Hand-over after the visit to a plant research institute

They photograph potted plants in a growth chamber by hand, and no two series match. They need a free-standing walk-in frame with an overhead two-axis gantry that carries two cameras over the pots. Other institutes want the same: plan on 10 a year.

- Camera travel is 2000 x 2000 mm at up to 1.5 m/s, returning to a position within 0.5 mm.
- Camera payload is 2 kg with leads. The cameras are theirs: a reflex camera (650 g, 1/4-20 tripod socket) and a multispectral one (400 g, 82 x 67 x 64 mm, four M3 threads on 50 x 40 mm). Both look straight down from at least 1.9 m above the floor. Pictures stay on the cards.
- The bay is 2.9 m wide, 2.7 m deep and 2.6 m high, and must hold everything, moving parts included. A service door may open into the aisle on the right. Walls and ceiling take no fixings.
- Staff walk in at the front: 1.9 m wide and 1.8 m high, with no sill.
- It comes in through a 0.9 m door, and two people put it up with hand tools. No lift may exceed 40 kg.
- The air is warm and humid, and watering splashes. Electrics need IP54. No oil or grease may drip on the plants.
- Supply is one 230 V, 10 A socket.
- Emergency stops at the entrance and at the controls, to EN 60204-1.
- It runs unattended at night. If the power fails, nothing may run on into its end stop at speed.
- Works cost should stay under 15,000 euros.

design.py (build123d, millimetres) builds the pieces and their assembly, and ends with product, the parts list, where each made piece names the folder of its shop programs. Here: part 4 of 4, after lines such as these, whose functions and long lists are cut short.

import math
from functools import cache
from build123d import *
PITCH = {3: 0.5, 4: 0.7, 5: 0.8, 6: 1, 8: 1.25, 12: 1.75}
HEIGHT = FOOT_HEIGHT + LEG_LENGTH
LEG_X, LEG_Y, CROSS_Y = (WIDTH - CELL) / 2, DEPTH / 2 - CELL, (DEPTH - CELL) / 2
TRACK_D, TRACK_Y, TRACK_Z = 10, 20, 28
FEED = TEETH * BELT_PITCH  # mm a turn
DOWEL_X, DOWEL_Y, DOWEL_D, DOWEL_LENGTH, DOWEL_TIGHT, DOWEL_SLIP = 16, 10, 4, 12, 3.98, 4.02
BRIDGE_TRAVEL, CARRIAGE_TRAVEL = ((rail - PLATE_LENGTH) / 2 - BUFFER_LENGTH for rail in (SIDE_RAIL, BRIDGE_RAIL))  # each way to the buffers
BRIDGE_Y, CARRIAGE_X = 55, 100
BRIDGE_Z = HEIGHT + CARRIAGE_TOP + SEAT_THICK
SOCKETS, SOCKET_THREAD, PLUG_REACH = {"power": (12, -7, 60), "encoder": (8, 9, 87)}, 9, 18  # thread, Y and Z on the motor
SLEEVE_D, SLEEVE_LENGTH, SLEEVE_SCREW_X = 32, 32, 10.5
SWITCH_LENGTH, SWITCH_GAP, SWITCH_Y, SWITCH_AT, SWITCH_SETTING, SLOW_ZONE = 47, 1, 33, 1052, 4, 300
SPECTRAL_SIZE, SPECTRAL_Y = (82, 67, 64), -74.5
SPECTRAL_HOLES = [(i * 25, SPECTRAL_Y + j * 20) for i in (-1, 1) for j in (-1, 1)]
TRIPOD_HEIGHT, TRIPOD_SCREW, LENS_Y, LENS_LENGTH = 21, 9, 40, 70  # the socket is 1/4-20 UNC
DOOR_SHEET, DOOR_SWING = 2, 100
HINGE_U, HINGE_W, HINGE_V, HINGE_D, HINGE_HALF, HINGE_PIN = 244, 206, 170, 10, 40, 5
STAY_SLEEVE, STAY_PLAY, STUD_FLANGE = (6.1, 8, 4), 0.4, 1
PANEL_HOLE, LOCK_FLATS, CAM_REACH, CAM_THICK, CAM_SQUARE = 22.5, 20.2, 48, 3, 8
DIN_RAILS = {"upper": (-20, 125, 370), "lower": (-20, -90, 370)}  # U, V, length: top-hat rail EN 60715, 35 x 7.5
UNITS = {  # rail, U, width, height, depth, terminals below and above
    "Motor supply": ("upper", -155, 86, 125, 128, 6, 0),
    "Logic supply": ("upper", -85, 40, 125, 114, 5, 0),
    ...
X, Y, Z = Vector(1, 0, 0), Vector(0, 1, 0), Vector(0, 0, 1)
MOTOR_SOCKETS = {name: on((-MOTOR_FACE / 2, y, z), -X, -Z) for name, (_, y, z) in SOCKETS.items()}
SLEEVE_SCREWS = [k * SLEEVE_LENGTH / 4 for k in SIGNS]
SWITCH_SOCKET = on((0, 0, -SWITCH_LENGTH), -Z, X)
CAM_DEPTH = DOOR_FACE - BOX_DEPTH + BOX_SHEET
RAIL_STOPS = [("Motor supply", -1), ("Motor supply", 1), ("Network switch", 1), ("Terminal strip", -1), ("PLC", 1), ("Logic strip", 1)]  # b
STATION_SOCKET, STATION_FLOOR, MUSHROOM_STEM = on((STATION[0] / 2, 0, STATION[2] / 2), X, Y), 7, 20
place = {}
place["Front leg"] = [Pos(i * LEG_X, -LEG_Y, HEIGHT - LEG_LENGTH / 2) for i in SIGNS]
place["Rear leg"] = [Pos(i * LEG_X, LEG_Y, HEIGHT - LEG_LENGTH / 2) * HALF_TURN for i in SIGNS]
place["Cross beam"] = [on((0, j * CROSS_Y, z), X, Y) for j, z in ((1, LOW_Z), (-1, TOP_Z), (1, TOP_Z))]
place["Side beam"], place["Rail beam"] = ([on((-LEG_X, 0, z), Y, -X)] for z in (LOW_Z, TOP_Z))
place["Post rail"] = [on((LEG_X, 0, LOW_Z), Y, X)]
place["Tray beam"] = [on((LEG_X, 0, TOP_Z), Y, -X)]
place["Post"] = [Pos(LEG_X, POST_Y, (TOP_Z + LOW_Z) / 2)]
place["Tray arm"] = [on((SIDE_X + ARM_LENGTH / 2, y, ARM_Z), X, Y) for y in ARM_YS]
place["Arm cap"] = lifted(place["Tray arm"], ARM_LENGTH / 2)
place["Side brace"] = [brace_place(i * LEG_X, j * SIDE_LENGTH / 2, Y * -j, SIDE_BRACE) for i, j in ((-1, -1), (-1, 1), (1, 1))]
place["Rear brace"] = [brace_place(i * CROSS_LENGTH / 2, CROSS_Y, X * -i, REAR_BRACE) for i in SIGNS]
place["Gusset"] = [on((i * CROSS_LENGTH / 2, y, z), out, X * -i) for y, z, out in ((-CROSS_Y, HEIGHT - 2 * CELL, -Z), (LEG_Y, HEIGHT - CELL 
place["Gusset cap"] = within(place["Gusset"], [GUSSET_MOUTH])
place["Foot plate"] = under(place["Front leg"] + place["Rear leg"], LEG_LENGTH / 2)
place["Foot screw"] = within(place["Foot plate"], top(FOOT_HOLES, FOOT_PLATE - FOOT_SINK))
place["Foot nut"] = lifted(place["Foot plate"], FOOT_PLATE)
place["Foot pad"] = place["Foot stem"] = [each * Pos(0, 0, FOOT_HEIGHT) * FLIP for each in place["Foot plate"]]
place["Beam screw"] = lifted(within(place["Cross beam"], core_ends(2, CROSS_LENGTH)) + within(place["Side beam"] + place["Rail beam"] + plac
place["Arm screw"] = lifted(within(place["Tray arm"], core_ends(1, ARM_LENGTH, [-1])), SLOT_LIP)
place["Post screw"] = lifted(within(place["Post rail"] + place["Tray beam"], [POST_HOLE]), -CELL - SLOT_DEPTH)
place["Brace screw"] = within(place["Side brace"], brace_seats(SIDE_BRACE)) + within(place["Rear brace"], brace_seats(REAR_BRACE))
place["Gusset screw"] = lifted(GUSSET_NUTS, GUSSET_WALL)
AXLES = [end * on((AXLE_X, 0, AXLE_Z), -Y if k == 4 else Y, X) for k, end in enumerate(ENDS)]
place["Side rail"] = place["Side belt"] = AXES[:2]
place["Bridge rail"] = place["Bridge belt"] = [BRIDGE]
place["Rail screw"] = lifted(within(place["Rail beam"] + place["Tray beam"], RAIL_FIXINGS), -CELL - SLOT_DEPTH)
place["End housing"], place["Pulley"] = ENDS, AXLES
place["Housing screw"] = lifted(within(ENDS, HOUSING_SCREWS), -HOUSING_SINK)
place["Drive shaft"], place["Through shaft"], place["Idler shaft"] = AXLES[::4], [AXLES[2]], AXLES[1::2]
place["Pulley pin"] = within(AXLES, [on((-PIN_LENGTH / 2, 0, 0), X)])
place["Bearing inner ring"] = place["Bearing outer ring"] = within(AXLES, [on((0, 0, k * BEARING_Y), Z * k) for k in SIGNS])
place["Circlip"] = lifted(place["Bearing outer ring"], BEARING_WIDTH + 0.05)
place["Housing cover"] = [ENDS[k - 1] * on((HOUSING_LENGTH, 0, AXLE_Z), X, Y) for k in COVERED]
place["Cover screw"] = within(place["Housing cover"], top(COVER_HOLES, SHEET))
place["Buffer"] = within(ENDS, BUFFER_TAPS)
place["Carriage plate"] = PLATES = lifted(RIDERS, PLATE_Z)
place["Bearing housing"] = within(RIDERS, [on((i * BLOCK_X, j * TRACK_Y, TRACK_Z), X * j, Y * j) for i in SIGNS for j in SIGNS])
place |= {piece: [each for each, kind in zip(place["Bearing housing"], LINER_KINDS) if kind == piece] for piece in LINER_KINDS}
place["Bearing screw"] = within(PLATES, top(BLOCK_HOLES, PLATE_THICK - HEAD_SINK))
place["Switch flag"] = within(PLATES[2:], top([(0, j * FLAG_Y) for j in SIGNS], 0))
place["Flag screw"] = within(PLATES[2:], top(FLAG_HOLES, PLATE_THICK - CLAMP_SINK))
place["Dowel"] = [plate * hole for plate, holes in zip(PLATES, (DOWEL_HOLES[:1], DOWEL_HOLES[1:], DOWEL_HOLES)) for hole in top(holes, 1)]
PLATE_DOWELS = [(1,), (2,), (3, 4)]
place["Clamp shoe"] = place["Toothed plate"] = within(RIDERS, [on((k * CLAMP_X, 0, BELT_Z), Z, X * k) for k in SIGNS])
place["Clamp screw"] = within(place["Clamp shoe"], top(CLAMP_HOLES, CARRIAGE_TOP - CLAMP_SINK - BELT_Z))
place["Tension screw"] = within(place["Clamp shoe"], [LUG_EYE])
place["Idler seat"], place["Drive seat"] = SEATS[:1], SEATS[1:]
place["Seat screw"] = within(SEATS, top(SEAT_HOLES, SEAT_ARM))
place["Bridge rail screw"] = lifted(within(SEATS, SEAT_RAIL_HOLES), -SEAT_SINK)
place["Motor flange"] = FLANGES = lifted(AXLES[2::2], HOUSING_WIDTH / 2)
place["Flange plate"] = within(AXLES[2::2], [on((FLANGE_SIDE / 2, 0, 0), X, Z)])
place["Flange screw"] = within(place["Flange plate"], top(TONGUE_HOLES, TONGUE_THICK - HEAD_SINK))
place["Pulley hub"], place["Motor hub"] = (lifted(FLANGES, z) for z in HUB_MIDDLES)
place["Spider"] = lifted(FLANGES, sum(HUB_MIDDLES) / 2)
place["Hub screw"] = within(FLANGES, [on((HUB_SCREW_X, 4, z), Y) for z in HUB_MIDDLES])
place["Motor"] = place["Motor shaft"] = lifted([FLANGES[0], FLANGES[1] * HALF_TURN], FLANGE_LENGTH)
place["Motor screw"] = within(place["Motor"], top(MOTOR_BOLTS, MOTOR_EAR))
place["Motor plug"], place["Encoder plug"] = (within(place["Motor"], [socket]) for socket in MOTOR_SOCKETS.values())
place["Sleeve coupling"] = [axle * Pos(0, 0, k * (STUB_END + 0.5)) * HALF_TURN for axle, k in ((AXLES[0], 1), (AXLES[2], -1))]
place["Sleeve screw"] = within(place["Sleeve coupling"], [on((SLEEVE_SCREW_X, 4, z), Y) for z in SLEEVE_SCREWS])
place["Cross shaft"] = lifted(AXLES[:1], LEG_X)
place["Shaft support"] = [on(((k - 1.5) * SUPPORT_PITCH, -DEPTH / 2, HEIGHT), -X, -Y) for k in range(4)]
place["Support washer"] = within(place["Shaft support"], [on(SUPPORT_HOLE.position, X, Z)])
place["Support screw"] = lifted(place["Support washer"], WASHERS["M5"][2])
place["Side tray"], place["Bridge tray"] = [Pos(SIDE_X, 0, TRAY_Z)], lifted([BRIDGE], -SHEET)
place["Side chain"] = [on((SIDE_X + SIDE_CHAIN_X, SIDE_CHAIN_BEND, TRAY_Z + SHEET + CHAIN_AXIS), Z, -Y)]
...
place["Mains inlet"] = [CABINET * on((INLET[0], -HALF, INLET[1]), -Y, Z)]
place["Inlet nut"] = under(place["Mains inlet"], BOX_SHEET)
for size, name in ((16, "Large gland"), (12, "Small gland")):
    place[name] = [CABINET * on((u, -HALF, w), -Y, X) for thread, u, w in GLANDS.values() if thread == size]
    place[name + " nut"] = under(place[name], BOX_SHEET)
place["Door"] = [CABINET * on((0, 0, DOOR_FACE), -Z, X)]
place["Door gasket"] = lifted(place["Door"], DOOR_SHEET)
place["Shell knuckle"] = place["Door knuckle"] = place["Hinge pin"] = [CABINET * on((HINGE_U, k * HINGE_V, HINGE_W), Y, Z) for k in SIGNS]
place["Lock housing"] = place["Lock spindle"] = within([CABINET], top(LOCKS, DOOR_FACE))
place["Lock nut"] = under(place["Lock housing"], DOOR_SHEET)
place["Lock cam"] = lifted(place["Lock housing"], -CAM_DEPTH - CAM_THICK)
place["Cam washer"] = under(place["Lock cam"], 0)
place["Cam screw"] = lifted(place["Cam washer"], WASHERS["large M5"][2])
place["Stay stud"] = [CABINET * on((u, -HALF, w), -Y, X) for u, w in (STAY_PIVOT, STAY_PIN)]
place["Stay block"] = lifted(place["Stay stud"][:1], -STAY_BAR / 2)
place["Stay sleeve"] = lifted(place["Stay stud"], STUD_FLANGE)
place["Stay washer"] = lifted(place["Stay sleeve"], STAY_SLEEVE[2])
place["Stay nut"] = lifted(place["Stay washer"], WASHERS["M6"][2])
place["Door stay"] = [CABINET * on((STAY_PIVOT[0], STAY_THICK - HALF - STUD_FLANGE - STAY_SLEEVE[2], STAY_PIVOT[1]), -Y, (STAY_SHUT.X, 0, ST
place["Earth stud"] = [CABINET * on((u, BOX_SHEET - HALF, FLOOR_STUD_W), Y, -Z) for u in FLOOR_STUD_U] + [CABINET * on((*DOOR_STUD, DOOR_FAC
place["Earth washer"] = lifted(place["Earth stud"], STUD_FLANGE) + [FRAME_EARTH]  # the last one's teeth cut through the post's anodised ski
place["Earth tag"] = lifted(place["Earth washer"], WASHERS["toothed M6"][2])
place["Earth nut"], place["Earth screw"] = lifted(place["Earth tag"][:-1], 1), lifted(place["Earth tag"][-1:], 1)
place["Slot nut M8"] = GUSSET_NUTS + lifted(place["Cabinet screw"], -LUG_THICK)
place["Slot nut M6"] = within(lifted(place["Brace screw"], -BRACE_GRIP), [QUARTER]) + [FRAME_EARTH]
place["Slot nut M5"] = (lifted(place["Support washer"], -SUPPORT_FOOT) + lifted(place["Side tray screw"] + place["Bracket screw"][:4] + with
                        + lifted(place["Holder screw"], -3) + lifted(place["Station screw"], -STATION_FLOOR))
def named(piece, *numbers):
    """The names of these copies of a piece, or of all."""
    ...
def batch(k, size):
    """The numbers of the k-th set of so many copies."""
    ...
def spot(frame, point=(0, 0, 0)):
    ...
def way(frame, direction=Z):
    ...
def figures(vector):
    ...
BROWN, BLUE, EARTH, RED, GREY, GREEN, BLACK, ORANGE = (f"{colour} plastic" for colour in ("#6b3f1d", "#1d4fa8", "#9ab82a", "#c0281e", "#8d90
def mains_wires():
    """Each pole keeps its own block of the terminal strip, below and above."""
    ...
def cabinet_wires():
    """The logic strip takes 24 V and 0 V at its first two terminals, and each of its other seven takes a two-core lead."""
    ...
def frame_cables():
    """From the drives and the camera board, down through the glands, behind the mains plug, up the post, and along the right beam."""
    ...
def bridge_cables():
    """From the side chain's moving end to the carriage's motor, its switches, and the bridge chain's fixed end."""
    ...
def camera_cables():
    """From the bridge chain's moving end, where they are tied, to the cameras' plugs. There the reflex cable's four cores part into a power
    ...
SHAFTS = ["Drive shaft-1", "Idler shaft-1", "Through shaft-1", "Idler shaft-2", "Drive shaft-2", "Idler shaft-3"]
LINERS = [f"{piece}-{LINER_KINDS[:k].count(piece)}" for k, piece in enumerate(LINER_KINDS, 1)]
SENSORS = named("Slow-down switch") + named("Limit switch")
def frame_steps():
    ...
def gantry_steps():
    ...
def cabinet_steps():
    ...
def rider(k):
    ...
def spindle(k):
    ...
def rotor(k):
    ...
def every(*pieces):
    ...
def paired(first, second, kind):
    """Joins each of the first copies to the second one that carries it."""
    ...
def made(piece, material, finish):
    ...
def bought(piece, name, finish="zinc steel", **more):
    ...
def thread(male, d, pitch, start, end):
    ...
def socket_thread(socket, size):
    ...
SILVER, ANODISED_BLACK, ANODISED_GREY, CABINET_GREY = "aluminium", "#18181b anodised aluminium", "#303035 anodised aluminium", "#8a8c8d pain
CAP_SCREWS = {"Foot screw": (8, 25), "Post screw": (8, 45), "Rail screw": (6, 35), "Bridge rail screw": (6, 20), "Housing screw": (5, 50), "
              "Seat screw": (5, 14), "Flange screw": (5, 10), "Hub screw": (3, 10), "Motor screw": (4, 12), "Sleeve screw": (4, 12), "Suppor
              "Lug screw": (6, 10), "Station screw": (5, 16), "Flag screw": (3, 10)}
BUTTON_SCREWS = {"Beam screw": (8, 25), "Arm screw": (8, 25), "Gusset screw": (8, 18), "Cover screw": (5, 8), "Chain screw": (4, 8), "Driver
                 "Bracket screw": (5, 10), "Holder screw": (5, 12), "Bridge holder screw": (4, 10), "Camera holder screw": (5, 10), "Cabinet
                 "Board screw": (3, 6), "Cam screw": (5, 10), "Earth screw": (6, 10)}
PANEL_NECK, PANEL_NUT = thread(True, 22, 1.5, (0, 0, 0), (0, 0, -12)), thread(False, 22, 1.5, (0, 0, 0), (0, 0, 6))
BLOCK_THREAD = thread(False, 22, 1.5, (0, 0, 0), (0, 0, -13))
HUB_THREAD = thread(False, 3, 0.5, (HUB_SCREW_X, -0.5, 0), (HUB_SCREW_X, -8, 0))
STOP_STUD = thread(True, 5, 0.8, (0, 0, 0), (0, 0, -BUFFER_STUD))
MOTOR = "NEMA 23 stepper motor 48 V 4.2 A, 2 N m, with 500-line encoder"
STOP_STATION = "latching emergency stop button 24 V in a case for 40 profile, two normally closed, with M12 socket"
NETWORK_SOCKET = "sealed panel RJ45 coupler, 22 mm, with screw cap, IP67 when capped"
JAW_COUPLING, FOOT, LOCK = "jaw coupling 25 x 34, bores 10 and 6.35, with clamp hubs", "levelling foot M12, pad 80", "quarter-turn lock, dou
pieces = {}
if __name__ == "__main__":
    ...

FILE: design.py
    for entry in (
        *[made(piece, "aluminium 6063-T6", SILVER) for piece in ("Front leg", "Rear leg", "Cross beam", "Side beam", "Rail beam", "Post rail", "Tray beam", "Post", "Tray arm", "Side brace", "Rear brace")],
        *[made(piece, "aluminium 6063-T6", ANODISED_GREY) for piece in ("Side rail", "Bridge rail", "Pulley")],
        *[made(piece, "aluminium 6061-T6", ANODISED_BLACK) for piece in ("Foot plate", "End housing", "Carriage plate", "Idler seat", "Drive seat", "Camera plate", "Cabinet lug")],
        *[made(piece, "aluminium 6061-T6", SILVER) for piece in ("Bearing housing", "Switch flag", "Clamp shoe", "Motor flange", "Flange plate")], made("Toothed plate", "aluminium 6063-T6", SILVER),
        *[made(piece, "stainless steel 303", "stainless steel") for piece in ("Drive shaft", "Through shaft", "Idler shaft")], made("Cross shaft", "stainless steel 304", "stainless steel"),
        *[made(piece, "aluminium 5052-H32", SILVER) for piece in ("Side tray", "Bridge tray", "Side bracket", "Bridge bracket")],
        *[made(piece, "aluminium 5052-H32", ANODISED_BLACK) for piece in ("Camera holder", "Chain driver", "Housing cover")],
        *[made(piece, "steel DC01", CABINET_GREY) for piece in ("Cabinet shell", "Cabinet roof", "Cabinet floor", "Door")], made("Stay block", "mild steel S235", CABINET_GREY),
        *[made(piece, "galvanised steel DX51D", "zinc steel") for piece in ("Back plate", "Lock cam", "Door stay")],
        made("Shaft support", "acetal (POM)", BLACK), made("Door gasket", "foam", "black rubber"), made("Camera board", "FR4", GREEN),
        *[bought(piece, f"ISO4762 M{size}x{length}") for piece, (size, length) in CAP_SCREWS.items()],
        *[bought(piece, f"ISO7380 M{size}x{length}") for piece, (size, length) in BUTTON_SCREWS.items()],
        *[bought(f"Slot nut M{size}", f"T-slot nut with spring ball, slot 8, M{size}", material="mild steel S235", threads=[thread(False, size, PITCH[size], (0, 0, -2), (0, 0, -9.5))]) for size in (8, 6, 5)],
        bought("Gusset", "die-cast angle bracket 80 x 80 x 40, slot 8", "#b9bbc9 paint", material="aluminium A380"),
        bought("Gusset cap", "clip-on cap for angle bracket 80 x 80", BLACK, material="PA6", flexible=True),
        bought("Arm cap", "end cap for profile 40 x 40, slot 8", BLACK, material="PA6-GF30"),
        bought("Foot pad", FOOT, BLACK, material="PA6-GF30"), bought("Foot stem", FOOT, material="mild steel S235", threads=[thread(True, 12, 1.75, (0, 0, 34), (0, 0, 95))]), bought("Foot nut", "ISO4035 M12"),
        *[bought(f"Bearing {ring} ring", "sealed ball bearing 6900 C3, 10 x 22 x 6", "steel", material="bearing steel 100Cr6") for ring in ("inner", "outer")],
        bought("Pulley pin", "slotted spring pin ISO 8752, 3 x 18", "blackened steel", material="spring steel"),
        *[bought(piece, f"ISO2338 {DOWEL_D}x{DOWEL_LENGTH}", "steel") for piece in ("Dowel", "Camera pin")],
        bought("Circlip", "circlip DIN 472 22 x 1", "blackened steel", material="spring steel", flexible=True), bought("Brace screw", "ISO10642 M6x25"),
        bought("Liner", "slit polymer liner for a 10 mm track", "#d8c77a plastic", material="acetal (POM)", flexible=True),
        bought("Floating liner", "slit polymer liner for a 10 mm track, floating sideways", "#d8c77a plastic", material="acetal (POM)", flexible=True),
        bought("Free liner", "slit polymer liner for a 10 mm track, floating both ways", "#d8c77a plastic", material="acetal (POM)", flexible=True),
        bought("Side belt", "toothed belt 16 AT5, steel cord, 4390 long", "black rubber", material="TPU"), bought("Bridge belt", "toothed belt 16 AT5, steel cord, 4710 long", "black rubber", material="TPU"),
        bought("Buffer", "rubber buffer 12.5 x 10 with M5 stud", "black rubber", material="rubber NR", threads=[STOP_STUD]),
        bought("Motor", MOTOR, "#38383b paint", material="steel DC01", grams=1120, threads=[socket_thread(socket, SOCKETS[name][0]) for name, socket in MOTOR_SOCKETS.items()]),
        bought("Motor shaft", MOTOR, "steel", material="steel C45"),
        *[bought(piece, name, BLACK, material="PA6-GF30", threads=[thread(False, size, 1, (0, 0, 1), (0, 0, SOCKET_THREAD))]) for piece, size, name in (
            ("Motor plug", 12, "angled M12 power plug, T-coded, four poles, 63 V 12 A"), ("Encoder plug", 8, "angled M8 signal plug, A-coded, eight poles, 30 V 1.5 A"),
            ("Switch plug", 8, "angled M8 plug, three poles, 24 V 4 A"), ("Station plug", 12, "angled M12 plug, A-coded, five poles, 24 V 4 A"))],
        bought("Pulley hub", JAW_COUPLING, SILVER, material="aluminium 6061-T6", threads=[HUB_THREAD]), bought("Motor hub", JAW_COUPLING, SILVER, material="aluminium 6061-T6", threads=[HUB_THREAD]),
        bought("Spider", JAW_COUPLING, RED, material="TPU"),
        bought("Sleeve coupling", "slit clamp coupling 32 x 32, bore 10", "blackened steel", material="steel C45", threads=[thread(False, 4, 0.7, (SLEEVE_SCREW_X, -0.5, z), (SLEEVE_SCREW_X, -10, z)) for z in SLEEVE_SCREWS]),
        bought("Side chain", "snap-open energy chain 47 x 20, R45, with motor, encoder, two switch and two camera cables", "#3a3a3c plastic", material="PA6", grams=830),
        bought("Bridge chain", "snap-open energy chain 27 x 20, R45, with two camera cables", "#3a3a3c plastic", material="PA6", grams=470),
        bought("Chain nut", "CLINCH M4"), bought("Back plate nut", "CLINCH M4"), bought("Lug nut", "CLINCH M6"), bought("Plate standoff", "STANDOFF M6x12"), bought("Board standoff", "STANDOFF M3x8"),
        *[bought(piece, "inductive proximity switch M8 x 1, 24 V, three-wire, flush, 2 mm range on all metals, with socket", "stainless steel", material="stainless steel 303", grams=14,
                 threads=[thread(True, 8, 1, (0, 0, 0), (0, 0, 2 - SWITCH_LENGTH)), socket_thread(SWITCH_SOCKET, 8)]) for piece in ("Limit switch", "Slow-down switch")],
        bought("Upper switch nut", "ISO4035 M8x1"), bought("Lower switch nut", "ISO4035 M8x1"),
        bought("Post holder", "nylon cable holder 34 x 26 with hinged strap", BLACK, material="PA6"), bought("Cable holder", "nylon cable holder 24 x 12 with hinged strap", BLACK, material="PA6"),
        bought("Reflex camera", "18-megapixel reflex camera with 50 mm f/1.8 lens and DC coupler, 8 V 8 W", BLACK, material="PC", grams=650, threads=[thread(False, 6.35, 1.27, (0, 0, 0), (0, 7, 0))]),
        bought("Spectral camera", "five-band multispectral and thermal camera, 8 V 7 W", "#c0202c paint", material="aluminium 6061-T6", grams=400,
               threads=[thread(False, 3, 0.5, (x, y - SPECTRAL_Y, 0), (x, y - SPECTRAL_Y, -6)) for x, y in SPECTRAL_HOLES]),
        bought("Camera plug", "keyed push-in plug for power and trigger, four poles, 8 V 2 A", BLUE, material="PA6"),
        bought("Power plug", "barrel plug 4 x 1.7 for the DC coupler, 8 V 2 A", BLACK, material="PA6"), bought("Release plug", "2.5 mm remote release plug", BLACK, material="PA6"),
        bought("Tripod screw", "camera screw 1/4-20 UNC x 9", "stainless steel", material="stainless steel 304", threads=[thread(True, 6.35, 1.27, (0, 0, 0), (0, 0, -TRIPOD_SCREW))]),
        bought("Shell knuckle", "weld-on hinge knuckle 10 x 40, frame side", CABINET_GREY, material="mild steel S235"), bought("Door knuckle", "weld-on hinge knuckle 10 x 40, door side", CABINET_GREY, material="mild steel S235"),
        bought("Hinge pin", "grooved hinge pin 5 x 75", material="mild steel S235"),
        bought("Lock housing", LOCK, "#2a2a2c plastic", material="PA6-GF30", threads=[thread(True, 22, 1.5, (0, 0, 0), (0, 0, -16))]),
        bought("Lock spindle", LOCK, material="zinc", threads=[thread(False, 5, 0.8, (0, 0, 0.2 - CAM_DEPTH - CAM_THICK), (0, 0, 13 - CAM_DEPTH - CAM_THICK))]),
        *[bought(piece, "lock nut M22 x 1.5", material="mild steel S235", threads=[PANEL_NUT]) for piece in ("Lock nut", "Inlet nut", "Socket nut")],
        *[bought(f"{row.capitalize()} DIN rail", f"top-hat rail EN 60715 35 x 7.5, {length} long", material="galvanised steel DX51D") for row, (*_, length) in DIN_RAILS.items()],
        bought("Motor supply", "clip-on DIN rail power supply 230 V to 48 V 10 A", SILVER, material="aluminium 5052-H32", grams=1500),
        bought("Logic supply", "clip-on DIN rail power supply 230 V to 24 V 5 A", SILVER, material="aluminium 5052-H32", grams=600),
        bought("Contactor", "clip-on DIN rail contactor, 24 V coil, 16 A at 48 V DC", GREY, material="PA6 V0", grams=260),
        bought("Safety relay", "clip-on DIN rail safety relay 24 V, two channels, manual reset, with instant and delayed contacts", "#e8c21a plastic", material="PA6 V0", grams=200),
        *[bought(piece, "clip-on DIN rail stepper drive 48 V 7 A, with encoder, limit, slow-down and quick-stop inputs and Ethernet", "#4a4d52 plastic", material="PA6 V0", grams=270) for piece in ("Bridge drive", "Carriage drive")],
        bought("Network switch", "clip-on DIN rail Ethernet switch 24 V, five ports", "#4a4d52 plastic", material="PC-ABS V0", grams=170),
        bought("Terminal strip", "clip-on DIN rail terminal blocks 230 V 24 A for L, N and PE, with partitions", GREY, material="PA6 V0", grams=100),
        bought("Logic strip", "clip-on DIN rail distribution terminals 24 V 10 A, seven two-pole outlets", GREY, material="PA6 V0", grams=110),
        bought("Breaker", "clip-on DIN rail circuit breaker 230 V C6 with 30 mA residual-current trip, two poles", "#e6e6e2 plastic", material="PA6 V0", grams=210),
        bought("PLC", "clip-on DIN rail compact PLC 24 V with Ethernet", "#5c6670 plastic", material="PC-ABS V0", grams=240),
        bought("Rail stop", "clip-on DIN rail end clamp, 6 wide", GREY, material="PA6 V0"),
        bought("Display", "4-inch touch panel 24 V with four keys, Ethernet, front seal and spring clips", "#2c3138 plastic", material="PC-ABS V0", grams=360),
        bought("Stop button", "latching emergency stop head, 22 mm", RED, material="PA6", threads=[PANEL_NECK]), bought("Reset button", "push-button head, 22 mm", BLUE, material="PA6", threads=[PANEL_NECK]),
        bought("Switch handle", "lockable handle for a main switch, 22 mm", RED, material="PA6", threads=[PANEL_NECK]),
        bought("Mains inlet", "panel mains inlet 230 V 16 A, three poles, keyed", BLUE, material="PA6 V0", threads=[PANEL_NECK]),
        bought("Network socket", NETWORK_SOCKET, BLACK, material="PA6", threads=[PANEL_NECK, thread(True, 22, 1.5, (0, 0, 3), (0, 0, 11))]),
        bought("Socket cap", NETWORK_SOCKET, BLACK, material="PA6", threads=[thread(False, 22, 1.5, (0, 0, 0), (0, 0, 7))]),
        bought("Stop station", STOP_STATION, "#e8c21a plastic", material="PA6", grams=50, threads=[socket_thread(STATION_SOCKET, 12)]), bought("Stop mushroom", STOP_STATION, RED, material="PA6"),
        bought("Stop contacts", "contact block 24 V, two normally closed", BLACK, material="PA6 V0", threads=[BLOCK_THREAD]),
        bought("Reset contacts", "contact block 24 V, one normally open", BLACK, material="PA6 V0", threads=[BLOCK_THREAD]),
        bought("Main switch", "main switch 230 V 16 A, two poles", GREY, material="PA6 V0", threads=[BLOCK_THREAD]),
        bought("Large gland", "GLAND M16", BLACK), bought("Small gland", "GLAND M12", BLACK), bought("Large gland nut", "ISO4035 M16x1.5"), bought("Small gland nut", "ISO4035 M12x1.5"),
        *[bought(piece, f"weld stud M6 x {length}", "copper", material="mild steel S235", threads=[thread(True, 6, 1, (0, 0, STUD_FLANGE), (0, 0, length))]) for piece, length in (("Earth stud", 12), ("Stay stud", 16))],
        bought("Stay sleeve", "spacer sleeve 8 x 4 for M6", material="mild steel S235"), bought("Stay washer", "ISO7089 M6"), bought("Stay nut", "ISO7040 M6"),
        bought("Support washer", "ISO7089 M5"), bought("Camera plate washer", "ISO7089 M5"), bought("Cam washer", "large washer ISO 7093, M5", material="mild steel S235"),
        bought("Earth washer", "toothed washer DIN 6798, M6", material="spring steel"),
        bought("Earth tag", "crimp ring terminal M6", "brass", material="copper"), bought("Earth nut", "ISO4032 M6"),
    ):
        pieces |= entry

    product = {
        "name": "Phenocave plant phenotyping gantry",
        "yearly": 10,
        "pieces": pieces,
        "bodies": {
            "frame": ["Front leg-1"],
            "bridge": [*rider(1), *rider(2), *every("Idler seat", "Drive seat", "Seat screw", "Bridge rail", "Bridge rail screw", "Bridge belt", "Bridge tray", "Bridge tray screw", "Bridge chain", "Bridge bracket", "Bridge holder screw"),
                       *named("End housing", 5, 6), "Housing cover-4", *named("Cover screw", 7, 8), *[name for piece in ("Housing screw", "Bearing outer ring", "Circlip", "Buffer", "Bracket screw") for name in named(piece, *batch(3, 4))],
                       "Motor flange-2", "Flange plate-2", "Motor-2", "Motor plug-2", "Encoder plug-2", *[name for piece in ("Flange screw", "Motor screw") for name in named(piece, *batch(2, 4))],
                       *SENSORS[4:], *[name for piece in ("Switch plug", "Upper switch nut", "Lower switch nut") for name in named(piece, 5, 6)],
                       *named("Chain nut", 3, 4), *named("Chain screw", 3, 4, 7, 8), *named("Cable holder", 2, 3, 4)],
            "carriage": [*rider(3), *every("Camera plate", "Camera plate washer", "Camera plate screw", "Camera holder", "Camera holder screw", "Camera pin", "Spectral camera", "Spectral screw", "Reflex camera", "Tripod screw",
                                           "Power plug", "Release plug", "Camera plug", "Chain driver", "Driver screw", "Switch flag", "Flag screw"),
                         *named("Chain nut", 5, 6), *named("Chain screw", 5, 6)],
            "bridge pulleys": [*spindle(3), *spindle(1), *rotor(1), *every("Cross shaft", "Sleeve coupling", "Sleeve screw")],
            "left idler": spindle(2),
            "right idler": spindle(4),
            "carriage pulley": [*spindle(5), *rotor(2)],
            "carriage idler": spindle(6),
            "door": [*every("Door", "Door gasket", "Door knuckle", "Lock housing", "Lock nut", "Stay block"),
                     *[f"Earth {piece}-5" for piece in ("stud", "washer", "tag", "nut")], *[f"Stay {piece}-1" for piece in ("stud", "sleeve", "washer", "nut")]],
            "stay": ["Door stay-1"],
            "lower lock": ["Lock spindle-1", "Lock cam-1", "Cam washer-1", "Cam screw-1"],
            "upper lock": ["Lock spindle-2", "Lock cam-2", "Cam washer-2", "Cam screw-2"],
        },
        "joins": [
            *paired(named("Gusset cap"), named("Gusset"), "snap"),
            *paired(named("Pulley pin"), named("Pulley"), "press"), *paired(named("Pulley pin"), SHAFTS, "press"),  # spring pins, 3.3 when free
            *paired(named("Bearing inner ring"), SHAFTS, "press"), *paired(named("Circlip"), named("End housing"), "snap"),
            *paired(LINERS, named("Bearing housing"), "snap"), *paired(named("Camera pin"), ["Camera holder-1"], "press"),
            *[[dowel, plate, "press"] for plate, numbers in zip(named("Carriage plate"), PLATE_DOWELS) for dowel in named("Dowel", *numbers)],
            *paired(named("Pulley hub"), SHAFTS[2::2], "clamp"), *paired(named("Motor hub"), named("Motor shaft"), "clamp"),
            *paired(named("Sleeve coupling"), SHAFTS[:3:2], "clamp"), *paired(named("Sleeve coupling"), ["Cross shaft-1"], "clamp"),
            *paired(named("Chain nut"), ["Side tray-1", "Bridge tray-1", "Chain driver-1"], "press"), *paired(every("Lug nut", "Plate standoff"), ["Cabinet shell-1"], "press"), *paired(every("Board standoff", "Back plate nut"), ["Back plate-1"], "press"),
            *paired(every("Cabinet roof", "Cabinet floor", "Shell knuckle"), ["Cabinet shell-1"], "weld"), *paired(every("Door knuckle", "Stay block"), ["Door-1"], "weld"),  # TIG
            *paired([*named("Earth stud", 1, 2, 3, 4), "Stay stud-2"], ["Cabinet floor-1"], "weld"), ["Earth stud-5", "Door-1", "weld"], ["Stay stud-1", "Stay block-1", "weld"],  # stud welds
            *paired(every("Power plug", "Release plug", "Camera plug"), every("Reflex camera", "Spectral camera"), "press"),  # held by their contact springs, and pulled by hand
            *paired(named("Hinge pin"), named("Shell knuckle"), "press"),
            *paired(named("Arm cap"), named("Tray arm"), "press"), ["Door gasket-1", "Door-1", "glue"],
            *[[f"{unit}-1", f"{row.capitalize()} DIN rail-1", "snap"] for unit, (row, *_) in UNITS.items()], ["Display-1", "Cabinet shell-1", "snap"],
            *[[stop, f"{UNITS[unit][0].capitalize()} DIN rail-1", "clamp"] for stop, (unit, _) in zip(named("Rail stop"), RAIL_STOPS)],
        ],
        "joints": [
            {"name": "bridge", "type": "slide", "on": "frame", "moves": "bridge", "at": [LEG_X, BRIDGE_Y, HEIGHT + TRACK_Z], "axis": [0, 1, 0], "range": [-BRIDGE_TRAVEL - BRIDGE_Y, BRIDGE_TRAVEL - BRIDGE_Y]},
            {"name": "carriage", "type": "slide", "on": "bridge", "moves": "carriage", "at": [CARRIAGE_X, BRIDGE_Y, BRIDGE_Z + TRACK_Z], "axis": [1, 0, 0], "range": [-CARRIAGE_TRAVEL - CARRIAGE_X, CARRIAGE_TRAVEL - CARRIAGE_X]},
            *[{"name": body, "type": "hinge", "on": "frame", "moves": body, "at": figures(spot(AXLES[k])), "axis": [-1, 0, 0]} for body, k in (("bridge pulleys", 2), ("left idler", 1), ("right idler", 3))],
            *[{"name": body, "type": "hinge", "on": "bridge", "moves": body, "at": figures(spot(AXLES[k])), "axis": [0, 1, 0]} for body, k in (("carriage pulley", 4), ("carriage idler", 5))],
            {"name": "door", "type": "hinge", "on": "frame", "moves": "door", "at": figures(spot(CABINET, (HINGE_U, 0, HINGE_W))), "axis": [0, 0, 1], "range": [0, DOOR_SWING],
             "after": {"lower lock": 90, "upper lock": 90}, "holds_by": "hand"},
            {"name": "stay", "type": "hinge", "on": "door", "moves": "stay", "at": figures(spot(place["Door stay"][0])), "axis": [0, 0, 1]},
            *[{"name": body, "type": "hinge", "on": "door", "moves": body, "at": figures(spot(place["Lock housing"][k])), "axis": [1, 0, 0], "range": [0, 90], "holds_by": [f"Lock housing-{k + 1}", f"Lock spindle-{k + 1}"]}
              for k, body in enumerate(("lower lock", "upper lock"))],
        ],
        # At 1.5 m/s the loaded bridge holds 16 J and the loaded carriage 4.5 J; drive and friction brake each with 80 N and more. If the soft limits are wrong, the carriage stops within 56
        # of the 83 behind a limit switch. The bridge's drive brakes when a slow-down switch trips at a wrong count or at over 1.0 m/s, and stops within the 303 behind it.
        # The ramps, 1.5 m/s2, are gentler than friction alone, so an axis that loses power stops short of its target. Homing runs at 50 mm/s. The bridge meets four buffers, the carriage two.
        "stops": [
            {"joint": "bridge", "at": -BRIDGE_TRAVEL - BRIDGE_Y, "between": ["Bearing housing-5", "Buffer-6"]}, {"joint": "bridge", "at": BRIDGE_TRAVEL - BRIDGE_Y, "between": ["Bearing housing-8", "Buffer-8"]},
            {"joint": "carriage", "at": -CARRIAGE_TRAVEL - CARRIAGE_X, "between": ["Bearing housing-9", "Buffer-12"]}, {"joint": "carriage", "at": CARRIAGE_TRAVEL - CARRIAGE_X, "between": ["Bearing housing-12", "Buffer-10"]},
            {"joint": "door", "at": DOOR_SWING, "between": ["Door stay-1", "Stay sleeve-2"]},
        ],

        "loops": [{"between": ["stay", "frame"], "type": "slot", "at": figures(spot(place["Stay sleeve"][1], (0, 0, 2))), "axis": [0, 0, 1], "along": figures(way(place["Door stay"][0], X))}],
        "couples": [
            {"follows": "bridge pulleys", "drive": "bridge", "ratio": 360 / FEED, "between": ["Pulley-3", "Toothed plate-3"], "belt": "Side belt-2"},
            {"follows": "right idler", "drive": "bridge pulleys", "between": ["Pulley-4", "Pulley-3"], "belt": "Side belt-2"},
            {"follows": "left idler", "drive": "bridge pulleys", "between": ["Pulley-2", "Pulley-1"], "belt": "Side belt-1"},
            {"follows": "carriage pulley", "drive": "carriage", "ratio": 360 / FEED, "between": ["Pulley-5", "Toothed plate-6"], "belt": "Bridge belt-1"},
            {"follows": "carriage idler", "drive": "carriage pulley", "between": ["Pulley-6", "Pulley-5"], "belt": "Bridge belt-1"},
        ],
        "slings": [["Side chain-1", "frame", "bridge"], ["Bridge chain-1", "bridge", "carriage"]],
        # Each motor gives 2 N m at rest and 1.2 N m running, on a pulley of 11.14 mm pitch radius. At top speed it falls to about 0.6 N m, or 54 N,
        # where the bridge needs 28 N for friction and 21 N for its ramp. With 2 kg in all, 149 ahead of tracks 40 apart, the carriage needs 30 N and 4 N;
        "drives": [{"joint": joint, "by": [f"Motor-{k}", f"Motor shaft-{k}"], "rated": 105, "peak": 180, "speed": 1500} for k, joint in enumerate(("bridge", "carriage"), 1)],
        "tools": [{"on": "Camera plate-1", "at": figures(spot(place["Reflex camera"][0], (0, LENS_Y, LENS_LENGTH))), "payload_kg": 2}],
        #   230 V, 6 A: mains inlet > main switch > breaker with residual-current trip > terminal strip > both supplies. Earth: inlet > cabinet floor, and from studs of their own there to strip, frame and door.
        #   48 V, 10 A: motor supply > contactor > both drives (7 A each, for motors of 4.2 A).
        #   24 V, 5 A: logic supply > logic strip > PLC, drives' logic, safety relay, network switch, display, camera board.
        #   8 V, 2 A: camera board > both cameras.
        # Loads and inputs
        #   Motor-1 and its encoder, front and rear limit and slow-down switches: bridge drive; cables "bridge motor", "bridge encoder", "front switch", "rear switch", "front slow-down", "rear slow-down", along the right beam.
        #   Motor-2 and its encoder, left and right switch: carriage drive; cables "carriage motor", "carriage encoder", "left switch", "right switch", through the side chain.
        #   Cameras: supply and isolated shutter line from the camera board, which the PLC trips; cables "reflex" and "spectral", through both chains. Their images stay on their cards.
        #   Stop button and, by cable "entrance", stop station (in series, two channels), and reset button: safety relay. A stop opens both drives' quick-stop inputs at once, and they brake within 0.3 s;
        #   after 0.5 s the delayed contact drops the contactor, which cuts their 48 V (stop category 1). There are no brakes.
        #   Network switch: both drives, PLC, display, and the socket outside, from which a browser sets positions and speeds.
        # The cabinet has no fan: its walls give off the units' 45 W at 9 K over the room.
        "cables": [*mains_wires(), *cabinet_wires(), *frame_cables(), *bridge_cables(), *camera_cables()],
        "order": [*frame_steps(), *gantry_steps(), *cabinet_steps()],
        "show": [{"move": {"bridge": -700, "carriage": -750}, "seconds": 1.5}, {"move": {"carriage": -50}, "seconds": 1}, {"move": {"carriage": 650}, "seconds": 1},
                 {"move": {"bridge": 650}, "seconds": 2, "steady": True}, {"move": {"carriage": -750}, "seconds": 1.5}, {"move": {"bridge": 0, "carriage": 0}, "seconds": 1.2}],
        "spec": {"grams": 140000, "volts": 230, "watts": 600, "mates": [["Motor flange-1", "NEMA 23"], ["Motor flange-2", "NEMA 23"]]},
    }
